Schools and hobbyists want to start building robots with the electronics, not with wheels and gearboxes. They need a small tracked robot chassis with sprung road wheels, ready to drive. It comes without a controller, so every supply and motor lead must end loose for the buyer's own board. It runs indoors on floors, rugs and table tops, in dry dusty rooms at 5 to 35 °C, and must turn on the spot.

Schools stock AA cells (IEC R6: 14.5 mm across at most, 49.2 to 50.5 mm long, about 23 g), both alkaline and NiMH. Their chargers have a 3.5 x 1.35 mm barrel plug. An upper shell, sold separately, is held from below by two 2.2 mm screws on the centre line, 148 mm apart, and seats 37.3 mm above the floor. Boards have no standard hole pattern.

The maker is a toy and hobby firm. It has moulding, pressing, printing, machining and assembly shops, and regular suppliers of castings, sheet and wire parts, rubber, turned parts, gears, motors and electrical parts.

| Target | Limit |
|---|---|
| Yearly volume | 100,000 |
| Length x width x height, without payload | 210 x 110 x 60 mm at most |
| Mass without cells | 200 g at most |
| Payload | 150 g |
| Supply | 6 V from AA cells |
| Power while driving | about 3 W |
| Speed, level floor, 6 V | 0.2 m/s at least |
| Slope with full payload | 20° |
| Rise of each road wheel | 6 mm at least |
| Access to the cells | only with a tool |
| Factory cost without cells | 5 euros at most |

## Design

**What the tracks must pull**

I take the full 200 g as a ceiling but work with the mass I expect: 166 g, plus 92 g of cells and 150 g of payload. That is 408 g, or 4.0 N. A 20° slope needs 4.0 x sin 20° = 1.4 N from both tracks together. Turning on the spot is harder. With rubber at a friction of 0.8, at most 103.5 mm of track on the floor and 78.8 mm between the tracks, each track must pull 0.8 x 4.0 x 103.5 / (4 x 78.8) = 1.05 N, before its own drag.

**Four cells, two motors and 110 mm of width**

Six volts means four AA cells, and they are the largest things on board. Wheels, track and suspension take 24.5 mm a side, so a 110 mm machine keeps 61 mm for the hull. Four cells abreast with two walls need 60.6 mm, which leaves nothing for clearance. I lay them in two channels, two cells end to end, in a bay 107.6 mm long. The belly is then 48 mm wide and the whole machine 97 mm.

The motors could go behind the bay. Bow, switch and idler take 38 mm, the bay with its walls 110 mm and a drive unit 65 mm: 213 mm, over the limit before the tail is drawn. So the motors lie above the bay. Its roof is 27.6 mm above the floor, and the motor covers run from 28.9 to 51.5 mm.

The motor is the common 130 size: cheap, 6 V, 11,500 rpm. Two of them in line across the hull need 2 x 38 = 76 mm with their shafts. The tub has 56 mm inside, and would have 69 mm at the width limit. They lie fore and aft, so the gearing must turn a corner.

A worm would turn it in one step. At about 40% efficiency, though, the motor's rated 0.7 mN·m would give only 1.0 N at the track, which leaves nothing for drag in a turn. I use a crown gear, 8:23, and two spur steps of 8:30, which make 40.4:1. At an estimated 73% efficiency the sprocket gets 0.7 x 40.4 x 0.73 = 21 mN·m rated and 97 mN·m at stall. On the band's 11 mm radius that is 1.9 N and 8.9 N a track.

At rated torque the motor turns at about 9,060 rpm. One sprocket turn moves 67.7 mm of track, so the speed is 0.25 m/s, or 0.32 m/s running free.

Stall puts 97 / 7.5 = 13 N on the output gear's teeth, so that mesh is 4 mm wide. Acetal and nylon gears alternate, so no gear runs on its own material. The 2.5 mm steel shaft overhangs its bearing by 14.4 mm to the track's middle: 8.9 x 14.4 / 1.53 = 84 MPa, or 100 MPa with the torque, while even soft mild steel yields only near 180 MPa.

The cost aim shapes the drive unit. I make one unit for both sides, not a mirrored pair. The case is 9.4 mm deep and the cover 4.2 mm, and each has a shaft boss. With the seam set 2.6 mm off the unit's middle, both outer faces lie 6.8 mm from it, and the same shaft fits out of either side. That saves a second set of moulds. The same thinking gives one swing arm for both sides, one road wheel for all eight places, and one size of washer-head screw, 2.2 x 6, in 22 places.

**A track without a tensioner**

Clipped hard links would mean 132 mouldings a vehicle, with pins and a tensioner. I press each track as one endless natural rubber band that only looks like links. Its path round the wheels is 375.5 mm with the arms down and 368 mm with all of them up. Moulded 367.5 mm long, it is stretched 2.2% at most and is only just taut with all of them up, so the idlers can sit on fixed stubs. Moulding tolerance and set can use up that last 0.5 mm, so the length must be settled before release. Horns on its inside run in 3.8 mm grooves in every wheel.

**Eight sprung wheels**

Only 2.8 mm lies between hull wall and arm, which suits a flat torsion spring. A flexing plastic arm would need no spring, but it would creep under a load that never goes away. Wire of 0.7 mm in two turns of 10.4 mm gives 206,000 x 0.24 / (64 x 10.4 x 2.15) = 34.5 N·mm/rad, or 0.14 N/mm at the end of the 15.5 mm arm. With 16° of preload a middle wheel presses down with 0.66 N at droop and 1.65 N at the bump stop, 7 mm higher. The taut track holds the end arms about 10° off their lower stops; from there their springs give 0.63 to 1.26 N.

The belly stands 9 mm above the floor, and its lowest points, the covers over the door's pins and the tip of the switch's slider, 8.1 mm. They still clear by 1.1 mm with every wheel at bump.

Each arm turns on a tapered boss of the hull, 6 mm across at the root. In ABS at 40 MPa, with a notch factor of 2 at the root, that section holds 21 x 40 / (2 x 15.4) = 27 N at a wheel, against 4.0 N for the whole weight on one.

**Hull, door and supply**

At 100,000 a year the hull is one ABS moulding with 1.3 mm walls. Two side slides form the stubs and pivots. Slots open upward take the output shafts, so a finished drive drops in with its sprocket already pressed on. Two hollow posts take the shell's screws from below, and four thinner ones take a buyer's board.

A loose battery lid gets lost in a classroom, so the door is captive. Its D-shaped pins enter the hull only while it stands upright. Shut, it slides back 2.6 mm so that side tabs go under the belly's lips, and a screw through its ear locks it. The switch's slider comes through the belly just in front of the door. In the off position it faces a notch in the door's edge; switched on, it blocks the slide.

The cells press on coil and domed contacts. Plus runs through a resettable fuse (0.65 A hold, 1.3 A trip) to the switch. On feeds the red supply lead; off connects the pack to the charging socket. Six leads end loose in the front of the tub, four from the motors and two from the supply. The socket's two leads run between the motor covers, and each motor has a 100 nF capacitor and, in its red lead, a thermal cut-out.

**Assembly and service**

Contacts, slider, switch, fuse and socket go into the hull first. Each drive is closed on the bench, the thermal cut-out is glued to the motor through the cover's window, and the sprocket is pressed on with the shaft's inner end on an anvil. Springs, arms and road wheels follow from the side, the drives from above, then idlers and tracks. The leads are soldered and the door goes in last. A track comes off by hand, and two screws then free its drive once its leads are off the buyer's board.

**Check against the brief**

- Size: met, 186 x 97 x 51.5 mm against 210 x 110 x 60 mm.
- Mass: met, 166 g against 200 g.
- Payload: met. The springs hold 11.7 N with all wheels at bump, and the rear four alone 5.8 N, against 4.0 N.
- Supply: met, 6 V. Power: about 0.5 A at rated torque, so 3 W; to be tested with the track's drag.
- Speed: 0.25 m/s at rated torque; to be tested, since the track's drag is unknown.
- Slope: 3.8 N rated against 1.4 N, which leaves 2.4 N for drag; to be tested.
- Turning on the spot: 1.9 N rated a track against 1.05 N, before drag; to be tested.
- Wheel rise: missed at the four middle wheels, whose 7 mm shrink to 4.6 mm as full payload sinks the hull. Missed at the four end ones: the track holds them 2.6 mm up, which leaves 4.4 mm. Load or track may take up 7 - 6 = 1 mm at most, so all the springs need more preload, to be worked out against both; that adds some drag.
- Access to the cells: met, by the door's screw.
- AA cells: met. Channels 14.6 mm wide take 14.5 mm, and cells of any allowed length press the 12 mm coils to between 5.0 and 7.6 mm.
- Upper shell: posts 148.1 mm apart and 37.3 mm high, but only 0.2 mm of play at the screws; tolerances are to be worked out.
- Loose leads: met, all six.
- Charging plug: missed. The socket fits it, but isn't safe until a charging circuit that refuses alkaline cells is worked out. The tail's lip leaves room only for a grip up to 6.8 mm across, so it needs a notch for thicker ones.
- Yearly volume: every piece made for it, apart from the knurled shaft, comes from a mould, a die or a coiling machine; the rate is to be tested.
- Rugs: the loaded hull clears the floor by 8.1 - 2.4 = 5.7 mm; pile and its drag are to be tested.
- Dust and 5 to 35 °C: to be tested.
- Cost: not costed, which must be done before release. The single drive unit, the one-piece tracks, the pressed sprockets and the shared arms, wheels and screws serve it.

Some weak spots remain open. A fall from a table onto one wheel can break its pivot; the buyer must say whether it has to survive that. With the end wheels held up, the four middle ones carry the weight on a flat floor, so the chassis can rock a little until the springs are changed. Fully loaded, the hull sinks about 2.4 mm, and more at the tail, where the motors are, so heavy boards belong forward. The board posts end at different heights, so a flat board needs spacers, and one with other holes an adapter plate; buyers are still to be asked about that. Two stalled motors draw 1.6 A and trip the fuse; one alone may not. It could then overheat in its plastic case, so each motor has a thermal cut-out on its can. It opens at 77 °C, while ABS softens near 95 °C. A long stall on both kinds of cell has to prove it, and a long drive at 35 °C has to show that it doesn't open too soon. The socket has no diode, so its pin is live with the switch off, and only NiMH cells may be charged. Alkaline ones can leak or burst on a charger, so the socket needs a charging circuit that lets no current out and is proved to refuse them, even part-used or mixed with NiMH, or the socket must go. The shaft slots are open to lint and need covers.

The changes to springs, socket and slots take money and room. They are not yet in the model that follows, and I won't release it without them.

design.py (build123d, millimetres) builds the pieces and their assembly, and ends with product, the parts list, where each made piece names the folder of its shop programs. Its other words: bodies: what moves as one, the first standing still; joins: how the copies of a body hold; joints: a tree, each at 0 in the pose drawn; stops: copies that meet at the end of a range; couples: gears, screws, belts and cables; springs: their two ends; cables: drawn only; order: each copy with the way it comes from, and how far; show: about six seconds of the product at work; yearly: how many are made in a year; spec: the ratings, loads, sizes and flows of such a product; drives: what moves each axis; tools: tool points with their payload; tolerances: datums, sizes and fits that matter, by piece. Part 1 of 2:

FILE: design.py
"""Small tracked robot chassis: two geared 130 motors, eight sprung road wheels, a bay for four AA cells.

Sizes are those of the upright vehicle: x toward the tail, y to its right, z up from the ground."""
from math import acos, asin, atan2, cos, degrees, dist, pi, radians, sin, sqrt, tan

from build123d import *


DRAFT, BLEND = 0.6, 0.5
HEIGHT = 51.5  # motor covers and tall post
SIDES = {"right": 1, "left": -1}

# Hull
WALL = 1.3
BELLY_Z, STEP_Z, RIM_Z = 9, 24.5, 46
BELLY_Y, RIM_Y = 24, 29.3  # half widths
BOW = [(-60, BELLY_Z), (-79.5, STEP_Z), (-83.6, 36)]
TAIL = [(75.3, BELLY_Z), (99, 29.8), (99, 32)]
KEEL_BLEND = 3
FENDER = [(97.4, 32), (97.2, 41), (91.2, RIM_Z)]
RIM_FRONT_X = -68.8
SHAFT_SLOT_W, SHAFT_SLOT_Z = 5.6, 34
BODY_POSTS_X, BODY_POST_D, BODY_POST_Z, BODY_POST_BORE = (-64.4, 83.7), 8, 37.3, 5.4
BODY_RIBS_X, BODY_RIB_Z, BODY_RIB_W = (-71.6, 90.2), 28.6, 11.6
POST_D = 4.4
ROOF_PEG, ROOF_PEG_STEPS = (2.8, 9), [(2.8, 36), (1.8, 39)]  # diameter, top
BOARD_POSTS = [(-22.3, 16.2, HEIGHT), (-53.5, -13.5, 36.5), (10.9, -8, 48), (12.9, 18.4, 48)]  # x, y, top
RIB = 1.2
STEP_RIBS = [(-55, 1, 34), (-55, -1, 34), (5, -1, 34), (48, -1, 39.5), (83, 1, 35), (83, -1, 35)]  # x, side, top

# Battery bay: two channels, each for two cells IEC R6 (AA, 14.5 x 50.5)
BAY_FRONT, BAY_REAR, BAY_Y = -47.2, 60.4, 15.2
CELL_Y, CELL_Z, CELL_R = 7.9, 19, 7.3
BAY_ROOF = CELL_Z + CELL_R
DIVIDER_T, DIVIDER_Z, SCOOPS_X, SCOOP_L, SCOOP_FLAT = 1, 13, (-18, 34), 35.5, 23
BAY_CORNER = 4
CELL_RIB_X, CELL_RIB_T = 5.5, 0.9
CELL_PASS_D = 15.2  # the ribs are cut back to the corners, so that cells of 49.2 to 50.5 slide past and the coil presses both
VENT, VENT_OFF, VENTS_Y = (7, 1.4), 5, (2.6, 12.6)
PLATE_T, PLATE_W, PLATE_R = 0.4, 10, 0.8
BARB, BARB_AT = 0.125, 3
TAG_W, TAG_L, TAG_HOLE = 2.6, 6.5, 1
DOME_D, DOME_H = 3, 0.8
COLLAR_D, COLLAR_H = 4.6, 0.8
COIL_WIRE, COIL_R = 0.5, 2.8
COIL_TURNS = [(1, 0.55), (4, 2.6), (1, 0.55)]  # turns, pitch

# Door: its origin is on the pins' axis
DOOR_T, DOOR_Y, DOOR_L, DOOR_R = 1.2, 16.5, 112.5, 2
DOOR_GAP = 0.2
DOOR_PIN_D, DOOR_PIN_L, DOOR_PIN_FLAT = 2, 1.6, 1.3  # D-shaped
DOOR_SHUT_X, DOOR_SLIDE, DOOR_OPEN = -50, 2.6, 133
DOOR_AXIS_X, DOOR_AXIS_Z = DOOR_SHUT_X - DOOR_SLIDE, BELLY_Z + DOOR_T
EAR_X, EAR_W, EAR_T, EAR_POCKET_END = 117.2, 7.4, 3.3, 74
EAR_BOSS_D, EAR_WELL_D, EAR_WELL = 6.2, 4.4, 1.5
EAR_SCREW_X = DOOR_SHUT_X + EAR_X
TAB_X, TAB_W, TAB_L = 56.5, 3.6, 1.7
DOOR_RIB, DOOR_RIBS_Y, DOOR_RIBS_X = 1, 5.7, (25, TAB_X, 87.5)
EJECTORS_X, EJECTORS_Y, EJECTOR_D = (4, 29, 56.5, 83, 108.5), 12, 4
LABEL_X, LABEL = 56.7, (16.4, 25)
NOTCH_W, NOTCH_X = 4.6, 4.3
LEDGE_Z, POCKET_Z, POCKET_Y = 11.5, 12.9, 14
TAB_NOTCH_X = (0.3, 6.4)
PAD_X, PAD_Y, PAD_H = (-58.5, -48.2), 20.6, 0.9
# Halfway along each pin's channel a notch in the pad passes the pin only while the door stands upright
ENTRY_X, ENTRY_W, UPRIGHT = DOOR_SHUT_X - DOOR_SLIDE / 2, DOOR_PIN_FLAT + 0.2, 90
# The open door leans on the pads' front hooks.
RECESS_FRONT = DOOR_AXIS_X - (DOOR_T - (DOOR_T + PAD_H) * cos(radians(DOOR_OPEN))) / sin(radians(DOOR_OPEN))
RECESS_REAR, RECESS_Y = DOOR_SHUT_X + DOOR_L + DOOR_GAP, DOOR_Y + DOOR_GAP

# Switch and socket
SWITCH_X, SWITCH_TRAVEL, SLIDER_TIP_Z, STEM = -53, 3, 8.1, (3.2, 3.8)
SLIDER_Z = POCKET_Z + WALL + 0.1
SWITCH_Z, SWITCH_BODY, SWITCH_EARS, SWITCH_EAR_T = 20, (5.8, 11, 4.5), 15, 0.4
LEVER, LEVER_L, SWITCH_PIN_L = 3, 4, 3
FUSE_AT, FUSE_BODY, FUSE_PITCH, FUSE_LEAD, FUSE_LEG = (-50.6, 14, 19), (3, 7, 7.5), 5.1, 0.5, 9.5
SOCKET_X, SOCKET_Y, SOCKET_Z = 96.5, 17.5, 35.4  # mouth, for a barrel plug 3.5 x 1.35
SOCKET_W, SOCKET_L, SOCKET_UP, SOCKET_DOWN = 6.4, 11.5, 3.8, 2.9
SOCKET_TAGS_X, SOCKET_TAG_L = (-10.8, -5.8), 3

# Screws
SCREW_D, SCREW_L, SCREW_PILOT, SCREW_CLEAR, SCREW_COLLAR = 2.2, 6, 1.7, 2.4, 6
DOOR_SCREW_PITCH, DOOR_SCREW_TURNS = 0.99, 35  # out of its post and clear of the swinging door
SMALL_D, SMALL_L, SMALL_PILOT, SMALL_CLEAR = 1.7, 6, 1.3, 1.9

# Running gear: wheels have their origin on the track's middle plane, z outward
TRACK_Y = 39.4
STATIONS, STATION_PITCH, WHEEL_Z = 4, 34.5, 12.6
WHEELS_X = [(k - (STATIONS - 1) / 2) * STATION_PITCH for k in range(STATIONS)]
SPROCKET, IDLER = (72.5, 30), (-74.5, 30)
WHEEL_R, WHEEL_IN, WHEEL_OUT, LIP_R, LIP_H, DISH_R, GROOVE_W, DISC_T = 10.5, -6.9, 8.2, 10, 0.9, 9.1, 3.8, 1.2
HUB_D, HUB_IN, HUB_OUT = 7.4, -6.9, 5.7
JOURNAL_D, BORE_D, END_PLAY = 4.6, 4.8, 0.1
ARM_L, ARM_DROOP, BUMP = 15.5, 18.5, 7
ARM_Y, ARM_T, ARM_W, ARM_HUB_D = 26.8, 3.4, 7, 8.4
ARM_SWING = ARM_DROOP + degrees(asin(BUMP / ARM_L - sin(radians(ARM_DROOP))))
PIVOTS = [(x + ARM_L * cos(radians(ARM_DROOP)), WHEEL_Z + ARM_L * sin(radians(ARM_DROOP))) for x in WHEELS_X]
# The end arms tension the track: it holds them this many degrees off their droop stops.
LIFTS = [10, 0, 0, 10]
WHEELS = [(x - ARM_L * cos(radians(ARM_DROOP - lift)), z - ARM_L * sin(radians(ARM_DROOP - lift))) for (x, z), lift in zip(PIVOTS, LIFTS)]
PIVOT_D, PIVOT_TAPER, PIVOT_L, PIVOT_PLAY = 6, 7, 5.1, 0.15  # the play is the same across and along
PIVOT_END, PIVOT_WELL_D = BELLY_Y + PIVOT_L, SCREW_COLLAR + 0.3  # the screw is sunk clear of the track's pin ends
PIVOT_PILOT_L, PIVOT_RIBS = SCREW_L + 1.6, 4.4
WHEEL_SCREW_Y = TRACK_Y + HUB_OUT + END_PLAY
PEG_D, HULL_PEG_AT, ARM_PEG_AT = 2, 4.5, 12.2
PARK_AT, PARK_GAP = 6.5, 0.15
DROOP_STOP_AT, DROOP_STOP_L = 8.2, 4.2
SPRING_WIRE, SPRING_R, SPRING_TURNS, SPRING_PITCH, SPRING_PRELOAD = 0.7, 5.2, 2, 0.75, 16
SPRING_RISE = 0.45  # the coil lies by the hub at its legs, and has room to wind up on the far side
SPRING_OVER = 1.5
SPRING_Y = BELLY_Y + 0.05 + SPRING_WIRE / 2
SPRING_OFF = SPRING_R - SPRING_RISE + (SPRING_WIRE + PEG_D) / 2  # from the pivot to the line through both pegs
SPRING_TILT = degrees(asin(SPRING_OFF / ARM_PEG_AT)) - ARM_DROOP
SPRING_LEGS = (HULL_PEG_AT + SPRING_OVER, sqrt(ARM_PEG_AT**2 - SPRING_OFF**2) + SPRING_OVER)
TEETH, DRUM_R, FLANGE_Z = 12, 10.4, 7.2
TOOTH_R, ROOT_R, TOOTH_LAND = 11.9, 9.8, 0.6
FLANK = [(ROOT_R, 3.4), (10.6, 1.6), (TOOTH_R, TOOTH_LAND)]  # radius, thickness of the tooth
TOOTH_LEAD = 0.5  # a bevel on the teeth's inner side leads the band in
CAP_D, CAP_H, DIMPLE_R, BOLTS, BOLT_R = 10.4, 0.6, 6.9, 8, 3.7
SPROCKET_HUB_D, SPROCKET_IN = 5.4, -9.6
IDLER_IN, IDLER_SEAT, IDLER_WELL_D = -8.2, 3.4, 6.8
IDLER_SCREW_Y = TRACK_Y + IDLER_SEAT + END_PLAY

# Track
LINKS, BAND_T, BAND_Y = 66, 1.2, 5.5
# The band (Shore A 70) is drawn as it is moulded, this much inside the wheels; fitted, it is stretched out onto them.
# It is 2.1% shorter than its path with the arms at droop, and still taut with all of them at bump
TRACK_TIGHT = 0.8
TREAD_L, TREAD_W, TREAD_H, TREAD_Y = 3.8, 4.7, 0.9, 3.05
SHACKLE_L, SHACKLE_T, SHACKLE_Y, PIN_END_Y, PIN_END_D = 3.6, 1.2, FLANGE_Z, 8.1, 1
HINGE_SLOT, HINGE_SLOT_Y, MIDDLE_SLOT = (1.3, 3), 3.2, (2.4, 1)
HORN, HORN_H = (2.4, GROOVE_W - 0.4), 2.4

# Drive units, both alike: the origin is on the output axis in the seam, x to the tail, y up, z to the left
UNIT_Y, SEAM = 14, 2.6
CASE_WALL, CASE_DEEP, COVER_DEEP, CASE_BLEND = 1.2, 9.4, 4.2, 0.8
MOTOR_X, MOTOR_Y = -26.6, 10.2  # front face and axis
MOTOR_D, MOTOR_FLATS, MOTOR_L, MOTOR_CAP = 20.1, 15.1, 25, 5  # size 130, outline FA-130
MOTOR_BOSS, MOTOR_BOSS_H, MOTOR_SHAFT, MOTOR_SHAFT_L = 6.1, 1.6, 2, 9.4
REAR_BOSS, REAR_BOSS_H, REAR_SHAFT_L, MOTOR_GAP = 10, 2.3, 3.6, 0.1
TERMINAL_AT, TERMINAL_OFF, TERMINAL_L = 22.5, 5, 2
SEAT_X = MOTOR_X - MOTOR_L - REAR_BOSS_H - 0.3  # floor of the rear boss's seat
WINDOW_X, WINDOW_Z = MOTOR_X - 10, 6.4
MOTOR_RPM, MOTOR_RATED, MOTOR_STALL, EFFICIENCY = 11500, 0.0007, 0.0033, 0.73
CAPACITOR_D, CAPACITOR_AT, CAPACITOR_LEAD = 5, 7.5, 0.5
THERMAL_BODY, THERMAL_TAG, THERMAL_AT = (3.9, 1.2, 5.8), (2.5, 0.2, 11.6), (-4.5, -16.5)  # on the can, one tag against the red lead's terminal
LUGS = [((-22.9, 18.5), CASE_DEEP), ((6.5, 8.3), 6.8), ((-22, 1.6), CASE_DEEP)]  # place, length on the case
LUG_D, LUG_HEAD_D, LUG_WELL_D, LUG_SEAT, SPIGOT_D, SPIGOT_H = 4.4, 5.4, 3.5, 2.6, 3.2, 0.8
FOOT_Y, FOOT_T, FOOT_W, FOOT_OFF, FEET_X = 2.7, 1.5, 6.2, 10.1, {-1: -31.5, 1: -7.2}  # the posts' pilots end above the bay's roof
SHAFT_BOSS_D, SHAFT_BOSS_L = 4.8, 4.2
MODULE, PRESSURE, BACKLASH, GEAR_GAP = 0.5, 20, 0.08, 0.3
MOTOR_TEETH, CROWN_TEETH, PINION_TEETH, WHEEL_TEETH = 8, 23, 8, 30
# Tooth forms in modules (shift, addendum, dedendum). The spur meshes' contact ratio is 1.27, and 1.22 with all play taken up.
PINION_FORM, WHEEL_FORM, MOTOR_FORM = (0.35, 0.95, 1.25), (-0.35, 1.05, 1.15), (0.35, 0.85, 1.1)
CROWN_R, CROWN_TIP_Z, CROWN_ROOT_Z, CROWN_BACK_Z = (5.65, 6.5), 1.8, 2.8, 3.8
CROWN_ROOM_R = 7.8
STAGE_Z = [(5.3, 7.75), (0.3, 4.3)]  # the wide output teeth take 13 N at stall
WEB_D, WEB_SUNK = 11, 0.8  # the middle gear's web is sunk, so that its gate marks touch nothing
GEAR_PLAY = 0.15  # at each end
GEAR_TOP = CASE_DEEP - CASE_WALL - GEAR_PLAY
PINION_AT, PINION_L, PIN_D, PIN_L, PIN_Z, GEAR_HUB_D = 2.5, 4, 1.5, 12, -1.8, 3.2
PIN_SEAT_D, PIN_BORE_D = PIN_D + 0.02, PIN_D + 0.08  # the pins are shut in between case and cover
# The shaft's inner end stands proud of the case, and bears on the anvil while the sprocket is pressed on.
SHAFT_D, SHAFT_L, SHAFT_PLAY, KNURLS = 2.5, 43, 0.08, [(7.3, 16.3), (34, 42)]
SHAFT_Y = TRACK_Y + FLANGE_Z - 1.4 - SHAFT_L
ACETAL_TIGHT, NYLON_TIGHT = 0.06, 0.1  # pressed bores are this much under their shafts
BORE_BANDS = {"Motor pinion": 0.035, "Sprocket": 0.035, "Output gear": 0.07}  # plus or minus
STAGE = WHEEL_TEETH / PINION_TEETH
RATIO = CROWN_TEETH / MOTOR_TEETH * STAGE**2
CENTRES = MODULE * (PINION_TEETH + WHEEL_TEETH) / 2
WHEEL_TIP_R = MODULE * (WHEEL_TEETH / 2 + sum(WHEEL_FORM[:2]))
CROWN_AT = (-15.2, MOTOR_Y)
MIDDLE_WAY = degrees(atan2(CROWN_AT[1], CROWN_AT[0]) - acos(dist(CROWN_AT, (0, 0)) / 2 / CENTRES))
MIDDLE_AT = (CENTRES * cos(radians(MIDDLE_WAY)), CENTRES * sin(radians(MIDDLE_WAY)))
CHAMBERS = [(CROWN_AT, CROWN_ROOM_R), (MIDDLE_AT, WHEEL_TIP_R + GEAR_GAP), ((0, 0), WHEEL_TIP_R + GEAR_GAP)]
FOOT_POSTS = [(SPROCKET[0] + x, side * UNIT_Y + way * FOOT_OFF) for side in SIDES.values() for way, x in FEET_X.items()]
FOOT_Z = SPROCKET[1] + FOOT_Y

UP, DOWN = (0, 0, 1), (0, 0, -1)
BASE = (Align.CENTER, Align.CENTER, Align.MIN)
CUT = Mode.SUBTRACT


def lean(length, draft=DRAFT):
    return length * tan(radians(draft))


def polar(r, angle, about=(0, 0)):
    return about[0] + r * cos(radians(angle)), about[1] + r * sin(radians(angle))


def peg(at, way, d, length, draft=DRAFT, mode=Mode.ADD):
    """A round boss or cored hole that narrows along its way, at one place or a list of them."""
    with Locations(*[Plane(p, z_dir=way) for p in (at if isinstance(at, list) else [at])]):
        if draft:
            Cone(d / 2, d / 2 - lean(length, draft), length, align=BASE, mode=mode)
        else:
            Cylinder(d / 2, length, align=BASE, mode=mode)


def lead_in(at, way, d, size=0.3):
    """The chamfer at the mouth of a hole."""
    peg(at, way, d + 2 * size, size + 0.2, 45, CUT)


def pad(xs, ys, z0, z1, draft=DRAFT, mode=Mode.ADD):
    """A rectangular rib or pocket that narrows from z0 to z1."""
    faces = []
    for z, less in ((z0, 0), (z1, 2 * lean(abs(z1 - z0), draft))):
        with BuildSketch(Plane.XY.offset(z)) as end:
            with Locations((sum(xs) / 2, sum(ys) / 2)):
                Rectangle(abs(xs[1] - xs[0]) - less, abs(ys[1] - ys[0]) - less)
        faces.append(end.sketch.face())
    loft(faces, ruled=True, mode=mode)


def prism(plane, points, half, mode=Mode.ADD):
    """A polygon extruded to both sides of its plane."""
    with BuildSketch(plane) as outline:
        Polygon(*points, align=None)
    extrude(outline.sketch, half, both=True, mode=mode)


def turned(points):
    """A section (radius, z) revolved about z; a third number rounds that corner."""
    with BuildSketch(Plane.XZ) as section:
        Polygon(*[p[:2] for p in points], align=None)
        for r, z, size in (p for p in points if len(p) == 3):
            fillet(section.vertices().sort_by_distance((r, z, 0))[0], size)
    revolve(section.sketch, Axis.Z)


def both(half):
    """A symmetric section from its right half."""
    return [*half, *[(-y, z) for y, z in reversed(half)]]


def around(middle, size):
    return middle - size / 2, middle + size / 2


# ---------------------------------------------------------------- hull

SKY, FAR = 70, 120
HULL_SECTION = [(BELLY_Y, BELLY_Z), (BELLY_Y, STEP_Z - 0.1), (RIM_Y, STEP_Z), (RIM_Y, SKY)]
HULL_KEEL = [(BOW[-1][0], SKY), *reversed(BOW), *TAIL, (TAIL[-1][0], SKY)]


def keel_face():
    """The tub seen from the side; the belly blends into bow and tail."""
    with BuildSketch(Plane.XZ) as keel:
        Polygon(*HULL_KEEL, align=None)
        fillet(keel.vertices().group_by(Axis.Y)[0], KEEL_BLEND)
    return keel.sketch


def hull_envelope():
    """The outside of the tub, carried on upward."""
    with BuildPart() as envelope:
        extrude(keel_face(), FAR, both=True)
        prism(Plane.YZ, both(HULL_SECTION), FAR, Mode.INTERSECT)
    return envelope.part


def bay_body(grow):
    """The room for the cells, or grown by a wall its outside."""
    low, roof, y = LEDGE_Z - 1, BAY_ROOF + grow, BAY_Y + grow
    front, rear, slope = BAY_FRONT - grow, BAY_REAR + grow, lean(roof - low)
    with BuildPart() as bay:
        with BuildSketch(Plane.YZ) as section:
            Polygon(*both([(y + lean(CELL_Z - low), low), (y - lean(roof - CELL_Z), roof)]), align=None)
            fillet(section.vertices().group_by(Axis.Y)[-1], BAY_CORNER + grow)
        extrude(amount=FAR, both=True)
        prism(Plane.XZ, [(front - slope, low), (rear + slope, low), (rear, roof), (front, roof)], FAR, Mode.INTERSECT)
    return bay.part


def belly_pockets():
    """All that is sunk into the hull from below."""
    with BuildPart() as pockets:
        with BuildSketch(Plane.XY.offset(BELLY_Z)) as recess:
            with Locations(((RECESS_FRONT + RECESS_REAR) / 2, 0)):
                Rectangle(RECESS_REAR - RECESS_FRONT, 2 * RECESS_Y)
            fillet(recess.vertices().group_by(Axis.X)[-1], DOOR_R)
        extrude(amount=LEDGE_Z - BELLY_Z)
        with BuildSketch(Plane.XY.offset(BELLY_Z)):  # the ear's pocket, with room for a nail
            with Locations((BAY_REAR, 0)):
                SlotOverall(2 * (EAR_POCKET_END - BAY_REAR), EAR_W + 2 * DOOR_GAP)
        extrude(amount=EAR_T)
        peg((EAR_SCREW_X, 0, BELLY_Z + EAR_T), UP, SCREW_PILOT, SCREW_L, 0)
        peg((EAR_SCREW_X, 0, BELLY_Z + EAR_T), UP, SCREW_PILOT + 0.6, 0.3, 45)
        pad((RECESS_FRONT, DOOR_SHUT_X + 0.4), (-POCKET_Y, POCKET_Y), LEDGE_Z, POCKET_Z, 0)
        for side in SIDES.values():
            pad(TAB_NOTCH_X, (side * RECESS_Y, side * (RECESS_Y + TAB_L)), BELLY_Z, DOOR_AXIS_Z - DOOR_GAP, 0)
        add(bay_body(0))
        for x in BODY_POSTS_X:
            peg((x, 0, BELLY_Z), UP, BODY_POST_BORE + 0.5, BODY_POST_Z - 4 - BELLY_Z)
    return pockets.part


def hull_tub():
    floor, shelf = BELLY_Z + WALL, STEP_Z + WALL
    low_y, high_y = BELLY_Y - WALL, RIM_Y - WALL - 0.1
    with BuildPart() as tub:
        add(hull_envelope())
        rim = [(RIM_FRONT_X, RIM_Z), (BOW[-1][0] + 1.6, BOW[-1][1]), (-FAR, BOW[-1][1]), (-FAR, FAR), (FAR, FAR), (FAR, TAIL[-1][1])]
        prism(Plane.XZ, [*rim, *FENDER], FAR, CUT)
        with BuildPart(mode=CUT):
            with BuildSketch(Plane.XZ):
                Polygon(*HULL_KEEL, align=None)
                offset(amount=-WALL, kind=Kind.INTERSECTION)
            extrude(amount=FAR, both=True)
            prism(Plane.YZ, both([(low_y - 0.1, floor), (low_y + 0.1, shelf), (high_y, shelf), (high_y + lean(SKY - shelf), SKY)]), FAR, Mode.INTERSECT)
        # Slots that take the output shafts from above
        x, z = SPROCKET
        slot = [(SHAFT_D / 2 + 0.2, z), (SHAFT_D / 2 + 0.3, z + 2), (SHAFT_SLOT_W / 2, SHAFT_SLOT_Z), (SHAFT_SLOT_W / 2 + 0.4, RIM_Z)]
        prism(Plane.XZ, [(x + dx, h) for dx, h in both(slot)], FAR, CUT)
        peg((x, -FAR, z), (0, 1, 0), SHAFT_D + 0.4, 2 * FAR, 0, CUT)
    return tub.part


def bay_housing():
    """The walls round the bay and the door's recess, with the switch's posts."""
    with BuildPart() as housing:
        add(bay_body(WALL))
        pad((RECESS_FRONT - WALL, RECESS_REAR + WALL), around(0, 2 * (RECESS_Y + WALL)), BELLY_Z, LEDGE_Z + WALL)
        pad((RECESS_FRONT - WALL, BAY_FRONT), around(0, 2 * (POCKET_Y + WALL)), BELLY_Z, POCKET_Z + WALL)
        pad((BAY_REAR, EAR_POCKET_END + WALL), around(0, EAR_W + 3), BELLY_Z, BELLY_Z + EAR_T + WALL)
        peg((EAR_SCREW_X, 0, BELLY_Z + WALL), UP, POST_D, EAR_T + SCREW_L)
        posts = [(SWITCH_X, y, SWITCH_Z) for y in around(0, SWITCH_EARS)]
        peg(posts, DOWN, 3.6, SWITCH_Z - POCKET_Z, -DRAFT)
        peg(posts, DOWN, SMALL_PILOT, SMALL_L + 0.1, 0, CUT)
    return housing.part


def hull_posts():
    """Posts for an upper body, for a board and for the drives, and the ribs on the step."""
    with BuildPart() as posts:
        tops = [(x, 0, BODY_POST_Z) for x in BODY_POSTS_X]
        peg(tops, DOWN, BODY_POST_D, BODY_POST_Z - BELLY_Z, -DRAFT)
        for x, end in zip(BODY_POSTS_X, BODY_RIBS_X):
            pad((x, end), around(0, RIB + 0.2), BELLY_Z, BODY_RIB_Z)
        pad(around(BODY_POSTS_X[0], RIB + 0.2), around(0, BODY_RIB_W), BELLY_Z, BODY_RIB_Z)
        peg(tops, DOWN, BODY_POST_BORE, 2.5, mode=CUT)
        peg(tops, DOWN, SCREW_CLEAR, 4, 0, CUT)
        x, y, top = BOARD_POSTS[0]
        pad(around(x, RIB + 0.2), (y, RIM_Y), BELLY_Z, 35.5, 0.5)
        pad(around(x, RIB + 0.2), (y - 3.8, y), CELL_Z, top - 7, 0.5)
        pad(around(x, 8.4), around(y, RIB + 0.2), BELLY_Z, top - 7, 0.5)
        for x, y, top in BOARD_POSTS:
            peg((x, y, top), DOWN, POST_D, top - BELLY_Z, -DRAFT)
            peg((x, y, top), DOWN, SCREW_PILOT, min(top - BAY_ROOF - WALL, 16), mode=CUT)
        for d, top in ROOF_PEG_STEPS:
            peg((*ROOF_PEG, BAY_ROOF), UP, d, top - BAY_ROOF)
        tops = [(x, y, FOOT_Z) for x, y in FOOT_POSTS]
        peg(tops, DOWN, POST_D, FOOT_Z - BELLY_Z, -DRAFT)
        peg(tops, DOWN, SCREW_PILOT, SCREW_L - FOOT_T + 0.6, 0, CUT)
        lead_in(tops, DOWN, SCREW_PILOT)
        for x, side, top in STEP_RIBS:
            pad(around(x, RIB), (side * (BELLY_Y - 0.6), side * RIM_Y), STEP_Z, top)
    return posts.part


def pivot_ribs():
    """Two ribs behind each arm's pivot tie the wall to the floor"""
    wall, deep = BELLY_Y - WALL / 2, 4.6
    with BuildPart() as rib:
        prism(Plane.YZ, [(wall, BELLY_Z), (wall, STEP_Z + 1), (wall - deep, CELL_Z - 2.5), (wall - deep - 0.2, BELLY_Z)], RIB)
        pad(around(0, RIB), (0, RIM_Y), BELLY_Z, STEP_Z + 1, 0.5, Mode.INTERSECT)
    with BuildPart() as ribs:
        with Locations(*[(x, 0, 0) for middle, _ in PIVOTS for x in around(middle, PIVOT_RIBS)]):
            add(rib.part)
        mirror(about=Plane.XZ)
    return ribs.part


def socket_cradle():
    seat, low = SOCKET_Z - SOCKET_DOWN, CELL_Z
    with BuildPart() as cradle:
        pad((SOCKET_X - 7, SOCKET_X + 1.4), around(SOCKET_Y, SOCKET_W + 2.8), low, SOCKET_Z + 1)
        pad(around(SOCKET_X - 5.5, RIB + 0.1), around(SOCKET_Y, 12.6), low, SOCKET_Z + 0.6, 0.5)
        pad((SOCKET_X - SOCKET_L - 1.4, SOCKET_X - 6), around(SOCKET_Y, RIB + 0.2), low - 4, seat + 1.5)
        pad((SOCKET_X - SOCKET_L - 0.05, SOCKET_X + 0.05), around(SOCKET_Y, SOCKET_W + 0.06), seat, SOCKET_Z + 2, -DRAFT, CUT)
        pad((SOCKET_X - 5.8, SOCKET_X - 0.3), around(SOCKET_Y, SOCKET_W - 0.6), seat, low, mode=CUT)
        peg((SOCKET_X, SOCKET_Y, SOCKET_Z), (1, 0, 0), 4.6, 2, 0, CUT)
        pad((SOCKET_X - 1, SOCKET_X + 2), around(SOCKET_Y, 4.6), SOCKET_Z, SOCKET_Z + 2, 0, CUT)
    return cradle.part


def bay_ribs():
    """The ribs between the cells, the lips that keep the contacts, and the divider with two finger scoops."""
    roof = BAY_ROOF + WALL
    with BuildPart() as ribs:
        pad(around(CELL_RIB_X, CELL_RIB_T), around(0, 2 * BAY_Y + 2), roof, CELL_Z, 0.5)
        peg([(CELL_RIB_X - 1, y, CELL_Z) for y in around(0, 2 * CELL_Y)], (1, 0, 0), CELL_PASS_D, 2, 0, CUT)
        for x, way in ((BAY_FRONT, 1), (BAY_REAR, -1)):
            pad((x - way, x + way * 1.7), around(0, 2 * BAY_Y + 2), roof, DIVIDER_Z + 0.5)
        for side in SIDES.values():
            pad((BAY_FRONT - 2, BAY_FRONT + 3), around(side * CELL_Y, PLATE_W - 1.6), DIVIDER_Z, roof + 1, mode=CUT)
        pad((BAY_REAR - 3, BAY_REAR + 2), around(0, 2 * CELL_Y + PLATE_W - 1.6), DIVIDER_Z, roof + 1, mode=CUT)
        with BuildPart():
            scoop = [(-SCOOP_L / 2, DIVIDER_Z), (-SCOOP_FLAT / 2, CELL_Z), (SCOOP_FLAT / 2, CELL_Z), (SCOOP_L / 2, DIVIDER_Z)]
            prism(Plane.XZ, [(-FAR, roof), (-FAR, DIVIDER_Z), *[(x + dx, z) for x in SCOOPS_X for dx, z in scoop], (FAR, DIVIDER_Z), (FAR, roof)], 1)
            prism(Plane.YZ, both([(DIVIDER_T / 2, DIVIDER_Z), (DIVIDER_T / 2 + lean(roof - DIVIDER_Z), roof)]), FAR, Mode.INTERSECT)
        add(bay_body(WALL / 2), mode=Mode.INTERSECT)
    return ribs.part


def door_pad():
    """The right one of two hooked pads that cover the door's pins."""
    with BuildPart() as cover:
        with BuildSketch(Plane.XY.offset(BELLY_Z)) as hook:
            Polygon((PAD_X[1], RECESS_Y), (PAD_X[1], PAD_Y), (PAD_X[0], PAD_Y), (PAD_X[0], POCKET_Y - 1), (RECESS_FRONT, POCKET_Y - 1), (RECESS_FRONT, RECESS_Y), align=None)
            fillet(hook.vertices().group_by(Axis.X)[0].sort_by(Axis.Y)[-1], 1.5)
        extrude(amount=PAD_H, dir=DOWN)
        rim = cover.edges().group_by(Axis.Z)[0]
        fillet([e for e in rim if e.center().X < PAD_X[0] + 1 or e.center().Y > PAD_Y - 1], BLEND)
        pad(around(ENTRY_X, ENTRY_W), (POCKET_Y, RECESS_Y + DOOR_PIN_L + 0.1), BELLY_Z - PAD_H, BELLY_Z, 0, CUT)
    return cover.part


def hull_windows():
    """Openings for the door's pins and tabs, the contacts' tags and the slider, and the bay's vents."""
    top = LEDGE_Z + WALL
    with BuildPart() as windows:
        pad((DOOR_AXIS_X - DOOR_PIN_D / 2, DOOR_SHUT_X + DOOR_PIN_D / 2), (RECESS_Y, RECESS_Y + DOOR_PIN_L + 0.1), BELLY_Z, top, 0)
        pad((TAB_NOTCH_X[0], DOOR_SHUT_X + TAB_X + TAB_W / 2 + 0.5), (RECESS_Y, RECESS_Y + TAB_L), DOOR_AXIS_Z - DOOR_GAP, top, 0)
        pad((BAY_FRONT, BAY_FRONT + 1), around(CELL_Y, TAG_W + 0.4), BAY_ROOF - 0.5, BAY_ROOF + WALL, 0)
        with BuildSketch(Plane.XY.offset(BAY_ROOF + WALL)):
            with Locations(*[(x, y) for x in around(CELL_RIB_X, 2 * VENT_OFF) for y in VENTS_Y]):
                SlotOverall(*VENT)
        extrude(amount=-BAY_CORNER)
        mirror(about=Plane.XZ)
        pad(around(SWITCH_X, STEM[0] + 0.3), around(0, STEM[1] + SWITCH_TRAVEL + 0.6), POCKET_Z, POCKET_Z + WALL, 0)
    return windows.part


def spring_peg(along, lift=0, gap=0):
    """From the pivot to a peg that lies under a spring's leg, so far toward the tail along it."""
    tilt = SPRING_TILT + lift
    return polar(along, -tilt, polar(SPRING_OFF + gap, -90 - tilt))


def right_station():
    """An arm's pivot and its two stops. A saddle and a lug hold the wound spring in place until the arm is on"""
    wall, out, tip_r = Plane.XZ.offset(-BELLY_Y), (0, 1, 0), PIVOT_D / 2 - lean(PIVOT_L - 0.3, PIVOT_TAPER)
    stop = polar((ARM_W + PEG_D) / 2, ARM_DROOP - 90, polar(-DROOP_STOP_AT, ARM_DROOP))
    with BuildPart() as pivot:
        turned([(0, -BLEND), (PIVOT_D / 2 + 1, -BLEND), (PIVOT_D / 2 + 1, 0), (PIVOT_D / 2, 0, 0.4), (tip_r, PIVOT_L - 0.3), (tip_r - 0.3, PIVOT_L), (0, PIVOT_L)])
    with BuildPart() as station:
        with Locations(Plane((0, BELLY_Y, 0), z_dir=out)):
            add(pivot.part)
        x, z = polar(-ARM_L, ARM_DROOP - ARM_SWING)
        with BuildSketch(wall):
            with Locations((x, z + ARM_W / 2)):
                Rectangle(2.4, 2, align=(Align.CENTER, Align.MIN))
            with Locations(stop):
                SlotOverall(DROOP_STOP_L, PEG_D, rotation=ARM_DROOP)
        extrude(amount=RIM_Y - BLEND - BELLY_Y, dir=out)
        with BuildSketch(wall):
            with Locations((0, STEP_Z + BLEND - PIVOTS[0][1])):
                Rectangle(5, 3, align=(Align.CENTER, Align.MAX))
            with Locations(polar(SPRING_RISE, 90 - SPRING_TILT)):
                Circle(SPRING_R + SPRING_WIRE / 2 + PARK_GAP, mode=CUT)
            SlotArc(Edge.make_line(stop, spring_peg(-PARK_AT, gap=PARK_GAP)), PEG_D - 0.02)
        extrude(amount=ARM_Y - PARK_GAP - BELLY_Y, dir=out)
    return station.part


def right_axles():
    """The idler's stub, and the four stations with the pegs for the springs' fixed legs."""
    out = (0, 1, 0)
    with BuildPart() as axles:
        x, z = IDLER
        shoulder = TRACK_Y + IDLER_IN - END_PLAY
        peg((x, RIM_Y, z), out, HUB_D, shoulder - RIM_Y)
        stub((x, shoulder, z), out, IDLER_SCREW_Y - shoulder, IDLER_SCREW_Y - RIM_Y - 0.5)
        with Locations(*[(x, 0, z) for x, z in PIVOTS]):
            add(right_station())
        for (x, z), lift in zip(PIVOTS, LIFTS):
            dx, dz = spring_peg(HULL_PEG_AT, lift)
            peg((x + dx, BELLY_Y, z + dz), out, PEG_D, ARM_Y - BELLY_Y, 0)
    return axles.part


def pivot_pilots():
    """The pilots for the pivots' screws run through the wall."""
    with BuildPart() as pilots:
        mouths = [(x, PIVOT_END, z) for x, z in PIVOTS]
        peg(mouths, (0, -1, 0), SCREW_PILOT + 0.06, PIVOT_PILOT_L, 0.5)
        peg(mouths, (0, -1, 0), SCREW_PILOT + 0.6, 0.5, 45)
        mirror(about=Plane.XZ)
    return pilots.part


def make_hull():
    with BuildPart() as fittings:
        add([hull_posts(), pivot_ribs(), socket_cradle(), bay_housing()])
        add(hull_envelope(), mode=Mode.INTERSECT)
    with BuildPart() as outside:
        add([right_axles(), door_pad()])
        mirror(about=Plane.XZ)
    with BuildPart() as hull:
        add([hull_tub(), fittings.part])
        add(belly_pockets(), mode=CUT)
        add(bay_ribs())
        add([plate_slots(), hull_windows()], mode=CUT)
        add(outside.part)
        add(pivot_pilots(), mode=CUT)
    return hull.part


def plate_slots():
    """The slots of the three contact plates."""
    deep = CELL_Z + PLATE_W / 2
    with BuildPart() as slots:
        for side in SIDES.values():
            pad((BAY_FRONT, BAY_FRONT + PLATE_T + 0.1), around(side * CELL_Y, PLATE_W), deep, LEDGE_Z + 1, -0.5)
        pad((BAY_REAR - PLATE_T - 0.1, BAY_REAR), around(0, 2 * CELL_Y + PLATE_W), deep, LEDGE_Z + 1, -0.5)
    return slots.part


def stub(at, way, length, deep):
    """A journal with a chamfered end and a pilot for the screw that keeps its wheel."""
    end = Vector(at) + Vector(way) * length
    peg(at, way, JOURNAL_D, length - 0.3)
    peg(end - Vector(way) * 0.3, way, JOURNAL_D - 2 * lean(length - 0.3), 0.3, 45)
    peg(end, -Vector(way), SCREW_PILOT, deep, DRAFT if deep > 2 * SCREW_L else 0, CUT)
    lead_in(end, -Vector(way), SCREW_PILOT)


def make_door():
    rim = 1.1
    with BuildPart() as door:
        with BuildSketch(Plane.XY.offset(-DOOR_T)) as plan:
            Rectangle(DOOR_L, 2 * DOOR_Y, align=(Align.MIN, Align.CENTER))
            fillet(plan.vertices().group_by(Axis.X)[-1], DOOR_R)
        extrude(amount=2 * DOOR_T)
        peg((0, -DOOR_Y, 0), (0, 1, 0), 2 * DOOR_T, 2 * DOOR_Y, 0)  # the knuckle rolls on the hull's ledges
        with BuildSketch():
            with Locations((DOOR_L / 2, 0)):
                RectangleRounded(DOOR_L - 2 * rim + 1, 2 * (DOOR_Y - rim), DOOR_R - rim)
            with Locations((DOOR_L - rim, 0)):
                Rectangle(rim, 2 * DOOR_Y, align=(Align.MIN, Align.CENTER), mode=CUT)
            with Locations((DOOR_L / 2, DOOR_RIBS_Y), (DOOR_L / 2, -DOOR_RIBS_Y)):
                Rectangle(DOOR_L, DOOR_RIB, mode=CUT)
            with Locations(*[(x, 0) for x in DOOR_RIBS_X]):
                Rectangle(DOOR_RIB, 2 * DOOR_Y, mode=CUT)
        extrude(amount=DOOR_T, mode=CUT)
        # A screw through the ear locks the door
        with BuildSketch(Plane.XY.offset(-DOOR_T)):
            with Locations((EAR_X, 0)):
                Circle(EAR_W / 2)
                Rectangle(EAR_X - DOOR_L, EAR_W, align=(Align.MAX, Align.CENTER))
        extrude(amount=2 * DOOR_T)
        pad((DOOR_L - 2 * rim, EAR_X), around(0, EAR_W - 2 * rim), DOOR_T, 0, mode=CUT)
        peg((EAR_X, 0, 0), UP, EAR_BOSS_D, EAR_T - DOOR_T, 0)
        peg((EAR_X, 0, -DOOR_T), UP, EAR_WELL_D, EAR_WELL, mode=CUT)
        peg((EAR_X, 0, -DOOR_T), UP, SCREW_CLEAR, EAR_T, 0, CUT)
        with BuildSketch():
            with Locations((TAB_X, 0)):
                tabs = Rectangle(TAB_W, 2 * (DOOR_Y + TAB_L))
            chamfer(tabs.vertices(), 0.7)
            Rectangle(2 * DOOR_L, 2 * DOOR_Y, mode=CUT)
        extrude(amount=DOOR_T)
        for side in SIDES.values():
            peg((0, side * DOOR_Y, 0), (0, side, 0), DOOR_PIN_D, DOOR_PIN_L - 0.2, 0)
            peg((0, side * (DOOR_Y + DOOR_PIN_L - 0.2), 0), (0, side, 0), DOOR_PIN_D, 0.2, 45)
            pad(around(0, DOOR_PIN_D), (side * DOOR_Y, side * PAD_Y), DOOR_PIN_FLAT - DOOR_PIN_D / 2, DOOR_T, 0, CUT)
            for x in EJECTORS_X:
                beside_rib = side * 3 if x == TAB_X else 0
                peg((x - beside_rib, side * EJECTORS_Y, 0), UP, EJECTOR_D, 0.2, 0)
        # The slider enters this notch only when it is off; when on, it keeps the door from sliding open
        with BuildSketch():
            with Locations((0, SWITCH_TRAVEL / 2)):
                RectangleRounded(2 * NOTCH_X, NOTCH_W, BLEND)
        extrude(amount=DOOR_T, both=True, mode=CUT)
        pad(around(LABEL_X, LABEL[0]), around(0, LABEL[1]), -DOOR_T, 0.15 - DOOR_T, 0, CUT)
    return door.part


def make_slider():
    cup = LEVER + 2.4
    top = SWITCH_Z - SLIDER_Z - 0.2
    with BuildPart() as slider:
        pad(around(0, STEM[0]), around(0, STEM[1]), 0, SLIDER_TIP_Z - SLIDER_Z)
        chamfer(slider.edges().group_by(Axis.Z)[0], 0.3)
        pad(around(0, cup + 0.3), around(0, 7.6), 0, 1, 0)
        pad(around(0, cup), around(0, cup), 1, top)
        pad(around(0, LEVER + 0.1), around(0, LEVER + 0.1), top, top - LEVER_L - 0.2, 0, CUT)  # shut in on the lever by the hull
        pad(around(0, LEVER + 0.6), around(0, LEVER + 0.6), top, top - 0.4, 45, CUT)
    return slider.part


# ---------------------------------------------------------------- battery contacts
# In a plate's own frame x runs across the bay, y upward, and z toward the cells.

def plate_outline(wide, tag):
    """Corners (x, y, radius): a barb on each edge bites the slot."""
    x, y = wide / 2, PLATE_W / 2
    half = [(x + BARB, -y, 0.3), (x + BARB, BARB_AT - y, 0.3), (x - 0.2, BARB_AT - y + 1.5, 0.3), (x - 0.2, y, PLATE_R)]
    if tag:
        half += [(TAG_W / 2, y, 0.4), (TAG_W / 2, y + TAG_L, PLATE_R)]
    return [*half, *[(-u, v, r) for u, v, r in reversed(half)]]


def contact_plate(wide, tag, domes, collars):
    corners = plate_outline(wide, tag)
    with BuildPart() as plate:
        with BuildSketch() as flat:
            Polygon(*[c[:2] for c in corners], align=None)
            for x, y, r in corners:
                fillet(flat.vertices().sort_by_distance((x, y, 0))[0], r)
            if tag:
                with Locations((0, PLATE_W / 2 + TAG_L - TAG_W / 2)):
                    Circle(TAG_HOLE / 2, mode=CUT)
        extrude(amount=PLATE_T)
        for x in domes:
            peg((x, 0, PLATE_T), UP, DOME_D + 2 * DOME_H, DOME_H, 45)
            peg((x, 0, 0), UP, DOME_D + 2 * DOME_H, DOME_H, 45, CUT)
        for x in collars:
            peg((x, 0, PLATE_T), UP, COLLAR_D + PLATE_T, COLLAR_H, 0)
            peg((x, 0, 0), UP, COLLAR_D, PLATE_T + COLLAR_H, 0, CUT)
    return plate.part


def make_plus_contact():
    return contact_plate(PLATE_W, True, [0], [])


def make_minus_contact():
    return contact_plate(PLATE_W, True, [], [0])


def make_bridge_contact():
    return contact_plate(2 * CELL_Y + PLATE_W, False, [CELL_Y], [-CELL_Y])


def make_contact_coil():
    with BuildPart() as coil:
        z = COIL_WIRE / 2
        with BuildLine() as path:
            points = []
            for turns, pitch in COIL_TURNS:
                points += [(*polar(COIL_R, 30 * k), z + pitch * k / 12) for k in range(12 * turns)]
                z += turns * pitch
            Spline(*points, (COIL_R, 0, z))
        with BuildSketch(Plane(path.line @ 0, z_dir=path.line % 0)):
            Circle(COIL_WIRE / 2)
        sweep(path=path.line, is_frenet=True)
    return coil.part


# ---------------------------------------------------------------- running gear

def make_swing_arm():
    """The pivot is the origin, the wheel lies toward +x; one piece serves both sides."""
    shoulder = TRACK_Y + HUB_IN - END_PLAY - ARM_Y
    end = WHEEL_SCREW_Y - ARM_Y
    back, seat = BELLY_Y + PIVOT_PLAY / 2 - ARM_Y, PIVOT_END - PIVOT_PLAY / 2 - ARM_Y
    bore = PIVOT_D + PIVOT_PLAY - 2 * lean(PIVOT_PLAY / 2, PIVOT_TAPER)
    with BuildPart() as arm:
        with BuildSketch():
            with Locations((ARM_L / 2, 0)):
                SlotCenterToCenter(ARM_L, ARM_W)
        extrude(amount=ARM_T, taper=DRAFT)
        peg((0, 0, 0), UP, ARM_HUB_D, ARM_T)
        peg((0, 0, 0), DOWN, ARM_HUB_D, -back)  # the hub runs on through the spring
        chamfer(arm.edges().group_by(Axis.Z)[0], 0.25)
        peg((ARM_L, 0, ARM_T), UP, ARM_W - 0.6, shoulder - ARM_T)
        with BuildSketch(Plane.XY.offset(ARM_T)):
            with Locations((ARM_L / 2, 0)):
                RectangleRounded(6.8, ARM_W - 2.8, 1.4)
        extrude(amount=1.3 - ARM_T, mode=CUT)
        stub((ARM_L, 0, shoulder), UP, end - shoulder, SCREW_L + 0.6)
        fillet(arm.edges().filter_by(GeomType.CIRCLE).filter_by_position(Axis.Z, shoulder - 0.01, shoulder + 0.01).sort_by(SortBy.RADIUS)[0], 0.3)
        peg((ARM_L, 0, 0), UP, 4, shoulder - 1.4, mode=CUT)  # cored from behind
        peg((ARM_L, 0, 0), UP, 2.2, end - SCREW_L - 1.8, mode=CUT)
        peg((0, 0, back), UP, bore, seat - back, PIVOT_TAPER, CUT)
        lead_in((0, 0, back), UP, bore, 0.35)
        peg((0, 0, seat), UP, PIVOT_WELL_D, ARM_T - seat, -DRAFT, CUT)
        # The peg's point lifts the spring's leg off the hull's lug as the arm goes on
        point, reach = 0.9, ARM_Y - BELLY_Y - 0.2
        peg((ARM_PEG_AT, 0, 0), DOWN, PEG_D, reach - point, 0)
        peg((ARM_PEG_AT, 0, point - reach), DOWN, PEG_D, point, 35)
    return arm.part


def arm_spring(hand):
    """A torsion spring about z; the hull's leg is at z = 0, the arm's leg on top. hand 1 winds right-handed."""
    rise, along = SPRING_TURNS * SPRING_PITCH, Vector(0, hand, 0)
    with BuildPart() as spring:
        with BuildLine() as path:
            coil = Helix(SPRING_PITCH, rise, SPRING_R, lefthand=hand < 0)
            Line(coil @ 0 - along * SPRING_LEGS[0], coil @ 0)
            Line(coil @ 1, coil @ 1 + along * SPRING_LEGS[1])
        with BuildSketch(Plane(coil @ 0 - along * SPRING_LEGS[0], z_dir=along)):
            Circle(SPRING_WIRE / 2)
        sweep(path=path.wire())
    return spring.part


def make_right_spring():
    return arm_spring(1)


def make_left_spring():
    return arm_spring(-1)

def make_road_wheel():
    groove, floor, hub = GROOVE_W / 2, GROOVE_W / 2 + DISC_T, HUB_D / 2
    slope = lean(WHEEL_OUT - groove, 1)
    with BuildPart() as wheel:
        turned([(BORE_D / 2, HUB_IN), (hub - slope, HUB_IN), (hub, -floor, BLEND), (DISH_R - slope, -floor, BLEND), (DISH_R, WHEEL_IN),
                (WHEEL_R - 0.3, WHEEL_IN), (WHEEL_R - slope, WHEEL_IN + 0.3), (WHEEL_R, -groove), (hub, -groove, BLEND),
                (hub, groove, BLEND), (WHEEL_R, groove), (WHEEL_R - slope, WHEEL_OUT), (LIP_R + 0.1, WHEEL_OUT),
                (LIP_R, WHEEL_OUT + LIP_H), (DISH_R, WHEEL_OUT + LIP_H), (DISH_R - slope, floor, BLEND), (hub + slope, floor, BLEND),
                (hub, HUB_OUT), (BORE_D / 2 - lean(HUB_OUT - HUB_IN), HUB_OUT)])
        lead_in((0, 0, HUB_IN), UP, BORE_D)
    return wheel.part


def between_teeth(reach):
    """The room between the two toothed flanges out to that radius, with the bevels on the teeth."""
    inner = FLANGE_Z - DISC_T
    half = [(0, inner), (DRUM_R, inner), (TOOTH_R - 0.2, inner + TOOTH_LEAD), (reach, inner + TOOTH_LEAD)]
    with BuildPart() as room:
        turned([*half, *[(r, -z) for r, z in reversed(half)]])
    return room.part


def end_wheel():
    """What sprocket and idler share: two toothed flanges, two discs that guide the horns, and the face."""
    step, flank = 360 / TEETH, [(r, degrees(thick / 2 / r)) for r, thick in FLANK]
    foot, land = flank[0][1], flank[-1][1]
    with BuildPart() as wheel:
        with BuildSketch(Plane.XY.offset(FLANGE_Z - DISC_T), Plane.XY.offset(-FLANGE_Z)):
            with BuildLine():
                for a in (k * step for k in range(TEETH)):
                    for way in (-1, 1):
                        ThreePointArc(*[polar(r, a + way * half) for r, half in flank])
                    Line(polar(TOOTH_R, a - land), polar(TOOTH_R, a + land))
                    Line(polar(ROOT_R, a + foot), polar(ROOT_R, a + step - foot))
            make_face()
        extrude(amount=DISC_T)
        add(between_teeth(TOOTH_R + 1), mode=CUT)
        for way in (1, -1):
            peg((0, 0, way * GROOVE_W / 2), (0, 0, way), 2 * DRUM_R, DISC_T, 0)
        peg((0, 0, -FLANGE_Z), UP, SPROCKET_HUB_D, 2 * FLANGE_Z, 0)
        peg((0, 0, FLANGE_Z), UP, CAP_D, CAP_H, 10)
        for k in range(TEETH):
            peg((*polar(DIMPLE_R, (k + 0.5) * step), FLANGE_Z), DOWN, 1, 0.3, 20, CUT)
    return wheel.part


def make_sprocket():
    face, shaft_end = FLANGE_Z + CAP_H, SHAFT_Y + SHAFT_L - TRACK_Y
    with BuildPart() as sprocket:
        add(end_wheel())
        peg((0, 0, -FLANGE_Z), DOWN, SPROCKET_HUB_D, -SPROCKET_IN - FLANGE_Z)
        turned([(0, face), (2.8, face), (2.6, face + 0.5), (1.4, face + 0.8), (0, face + 0.8)])
        with Locations((0, 0, face)):
            with PolarLocations(BOLT_R, BOLTS):
                Cone(0.6, 0.5, 0.7, align=BASE)
        peg((0, 0, shaft_end), DOWN, SHAFT_D - ACETAL_TIGHT, shaft_end - SPROCKET_IN, 0, CUT)  # pressed on the knurl
        peg((0, 0, SPROCKET_IN), UP, SHAFT_D + 0.3, 6, mode=CUT)
        lead_in((0, 0, SPROCKET_IN), UP, SHAFT_D + 0.3)
    return sprocket.part


def make_idler():
    face = FLANGE_Z + CAP_H
    with BuildPart() as idler:
        add(end_wheel())
        peg((0, 0, IDLER_IN), UP, HUB_D, FLANGE_Z - IDLER_IN, 0)
        peg((0, 0, GROOVE_W / 2), UP, IDLER_WELL_D + 2 * DISC_T, FLANGE_Z - GROOVE_W / 2, 0)
        peg((0, 0, face), DOWN, IDLER_WELL_D, face - IDLER_SEAT, 1, CUT)
        peg((0, 0, IDLER_IN), UP, BORE_D, face - IDLER_IN, mode=CUT)
        lead_in((0, 0, IDLER_IN), UP, BORE_D)
    return idler.part


# The track's inner face runs anticlockwise round these circles (x, z, radius).
END_R, ROAD_R = DRUM_R - TRACK_TIGHT, WHEEL_R - TRACK_TIGHT
LOOP = [(*SPROCKET, END_R), (*IDLER, END_R), *[(*at, ROAD_R) for at in WHEELS]]
# The outward direction of the straight run that leaves each circle
RUNS = [(degrees(atan2(b[1] - a[1], b[0] - a[0]) - acos((a[2] - b[2]) / dist(a[:2], b[:2])))) % 360 for a, b in zip(LOOP, LOOP[1:] + LOOP[:1])]


def track_pieces():
    """Arcs and runs in turn, as (length in the band's middle, an arc's centre or a run's start, outward angle, radius or 0)."""
    for k, (x, z, r) in enumerate(LOOP):
        nx, nz, nr = LOOP[(k + 1) % len(LOOP)]
        yield radians((RUNS[k] - RUNS[k - 1]) % 360) * (r + BAND_T / 2), (x, z), RUNS[k - 1], r
        yield dist(polar(r, RUNS[k], (x, z)), polar(nr, RUNS[k], (nx, nz))), polar(r, RUNS[k], (x, z)), RUNS[k], 0


LINK_PITCH = sum(p[0] for p in track_pieces()) / LINKS


def on_track(links):
    """So many links along the loop: the point on the inner face, and the outward angle."""
    s = links * LINK_PITCH
    for length, start, angle, r in track_pieces():
        if s <= length and r:
            angle += degrees(s / (r + BAND_T / 2))
            return polar(r, angle, start), angle
        if s <= length:
            return polar(s, angle + 90, start), angle
        s -= length


def track_frames(shift):
    """A frame at each link: x along the track, y across it, z outward."""
    places = [on_track(k + shift) for k in range(LINKS)]
    return [Plane((x, 0, z), x_dir=(sin(radians(a)), 0, -cos(radians(a))), z_dir=(cos(radians(a)), 0, sin(radians(a)))) for (x, z), a in places]


def loop_face(out):
    """The outline that lies so far outside the track's inner face."""
    with BuildSketch(Plane.XZ) as face:
        with BuildLine():
            for k, (x, z, r) in enumerate(LOOP):
                nx, nz, nr = LOOP[(k + 1) % len(LOOP)]
                middle = RUNS[k - 1] + (RUNS[k] - RUNS[k - 1]) % 360 / 2
                ThreePointArc(*[polar(r + out, a, (x, z)) for a in (RUNS[k - 1], middle, RUNS[k])])
                Line(polar(r + out, RUNS[k], (x, z)), polar(nr + out, RUNS[k], (nx, nz)))
        make_face()
    return face.sketch


def make_track():
    """One endless moulding that looks like links; the sprocket's teeth enter between the shackles."""
    middle = 0.2 + SHACKLE_T / 2
    with BuildPart() as treads:
        for side in SIDES.values():
            pad(around(0, TREAD_L), around(side * TREAD_Y, TREAD_W), BAND_T / 2, BAND_T + TREAD_H, 5)
    with BuildPart() as hinge:
        for side in SIDES.values():
            with BuildSketch(Plane.XZ.offset(-side * (BAND_Y - 0.05))):
                with Locations((0, middle)):
                    SlotOverall(SHACKLE_L, SHACKLE_T)
            extrude(amount=SHACKLE_Y - BAND_Y + 0.05, dir=(0, side, 0))
            for x in around(0, SHACKLE_L - SHACKLE_T):
                peg((x, side * SHACKLE_Y, middle), (0, side, 0), PIN_END_D, PIN_END_Y - SHACKLE_Y, 0)
        pad(around(0, HORN[0]), around(0, HORN[1]), BAND_T / 2, -HORN_H, 9)
    with BuildPart() as slots:
        with Locations((0, HINGE_SLOT_Y, 0), (0, -HINGE_SLOT_Y, 0)):
            Box(*HINGE_SLOT, 2.4 * BAND_T)
    with BuildPart() as track:
        extrude(loop_face(BAND_T), BAND_Y, both=True)
        extrude(loop_face(0), BAND_Y, both=True, mode=CUT)
        with Locations(*track_frames(0)):
            add(slots.part, mode=CUT)
            add(hinge.part)
        with Locations(*track_frames(0.5)):
            Box(*MIDDLE_SLOT, 2.4 * BAND_T, mode=CUT)
            add(treads.part)
    return track.part


def tooth_angle(x, z):
    """The angle at which an end wheel's tooth meets the middle of a link."""
    places = [on_track(k + 0.5) for k in range(LINKS)]
    wrapped = [a for p, a in places if abs(dist(p, (x, z)) - END_R) < 1e-6]
    return wrapped[len(wrapped) // 2]


# ---------------------------------------------------------------- drive unit

def involute(angle):
    return tan(angle) - angle


def half_tooth(teeth, shift, r, backlash):
    """Half of a tooth's angle at radius r, in radians."""
    alpha, base = radians(PRESSURE), MODULE * teeth / 2 * cos(radians(PRESSURE))
    thick = MODULE * (pi / 2 + 2 * shift * tan(alpha)) - backlash
    return thick / (MODULE * teeth) + involute(alpha) - involute(acos(min(base / r, 1)))


def spur_teeth(teeth, form, z0, z1):
    """Involute teeth; the backlash comes off the wheels."""
    shift, addendum, dedendum = form
    pitch, backlash = MODULE * teeth / 2, BACKLASH * (shift < 0)
    root, tip = pitch + MODULE * (shift - dedendum), pitch + MODULE * (shift + addendum)
    base = max(pitch * cos(radians(PRESSURE)), root + 0.05)
    flank = [(r, degrees(half_tooth(teeth, shift, r, backlash))) for r in (base, (2 * base + tip) / 3, tip)]
    foot, step = flank[0][1], 360 / teeth
    with BuildSketch(Plane.XY.offset(z0)) as gear:
        with BuildLine():
            for a in (k * step for k in range(teeth)):
                for way in (-1, 1):
                    Line(polar(root, a + way * foot), polar(base, a + way * foot))
                    ThreePointArc(*[polar(r, a + way * half) for r, half in flank])
                Line(polar(tip, a - flank[-1][1]), polar(tip, a + flank[-1][1]))
                Line(polar(root, a + foot), polar(root, a + step - foot))
        make_face()
    extrude(gear.sketch, z1 - z0, dir=UP)


def make_motor_pinion():
    with BuildPart() as pinion:
        spur_teeth(MOTOR_TEETH, MOTOR_FORM, 0, PINION_L)
        peg((0, 0, 0), UP, MOTOR_SHAFT - ACETAL_TIGHT, PINION_L, 0, CUT)
        lead_in((0, 0, 0), UP, MOTOR_SHAFT - ACETAL_TIGHT, 0.2)
    return pinion.part


def make_crown_gear():
    """Face teeth for the motor's pinion on one side, a spur pinion on the other."""
    with BuildPart() as tooth:
        for r in CROWN_R:
            level = r * MOTOR_TEETH / CROWN_TEETH  # where the pinion rolls on this radius
            slope = tan(acos(MODULE * MOTOR_TEETH / 2 * cos(radians(PRESSURE)) / level))
            half = pi * r / CROWN_TEETH - level * half_tooth(MOTOR_TEETH, MOTOR_FORM[0], level, 0) - BACKLASH / 2
            with BuildSketch(Plane.YZ.offset(r)):
                Polygon(*both([(half + (z - level) * slope, z) for z in (CROWN_TIP_Z, CROWN_ROOT_Z)]), align=None)
        loft(ruled=True)
    with BuildPart() as crown:
        peg((0, 0, CROWN_ROOT_Z), UP, 2 * CROWN_R[1] + 0.2, CROWN_BACK_Z - CROWN_ROOT_Z, 0)
        with PolarLocations(0, CROWN_TEETH):
            add(tooth.part)
        spur_teeth(PINION_TEETH, PINION_FORM, CROWN_BACK_Z, GEAR_TOP)
        peg((0, 0, CROWN_ROOT_Z), DOWN, GEAR_HUB_D, CROWN_ROOT_Z - GEAR_PLAY)
        peg((0, 0, 0), UP, PIN_BORE_D, CASE_DEEP, 0, CUT)
        lead_in((0, 0, GEAR_TOP), DOWN, PIN_BORE_D, 0.2)
    return crown.part


def make_middle_gear():
    with BuildPart() as gear:
        spur_teeth(WHEEL_TEETH, WHEEL_FORM, *STAGE_Z[0])
        spur_teeth(PINION_TEETH, PINION_FORM, GEAR_PLAY, STAGE_Z[0][0])
        peg((0, 0, STAGE_Z[0][1]), DOWN, WEB_D, WEB_SUNK, mode=CUT)
        peg((0, 0, STAGE_Z[0][1] - WEB_SUNK), UP, GEAR_HUB_D + 0.2, GEAR_TOP - STAGE_Z[0][1] + WEB_SUNK)
        peg((0, 0, 0), UP, PIN_BORE_D, CASE_DEEP, 0, CUT)
        lead_in((0, 0, GEAR_TOP), DOWN, PIN_BORE_D, 0.2)
    return gear.part


def make_output_gear():
    """A rim on a web; the hub runs against the cover."""
    low, top = STAGE_Z[1]
    web, hub_end, bore = top - 1.6, CASE_WALL - COVER_DEEP + GEAR_PLAY, SHAFT_D - NYLON_TIGHT
    with BuildPart() as gear:
        spur_teeth(WHEEL_TEETH, WHEEL_FORM, low, top)
        peg((0, 0, low), UP, WEB_D, web - low, mode=CUT)
        peg((0, 0, web), DOWN, 5, web - hub_end)
        peg((0, 0, hub_end), UP, bore, top - hub_end, 0, CUT)  # pressed on the knurl
        lead_in((0, 0, hub_end), UP, bore, 0.2)
        lead_in((0, 0, top), DOWN, bore, 0.2)
    return gear.part
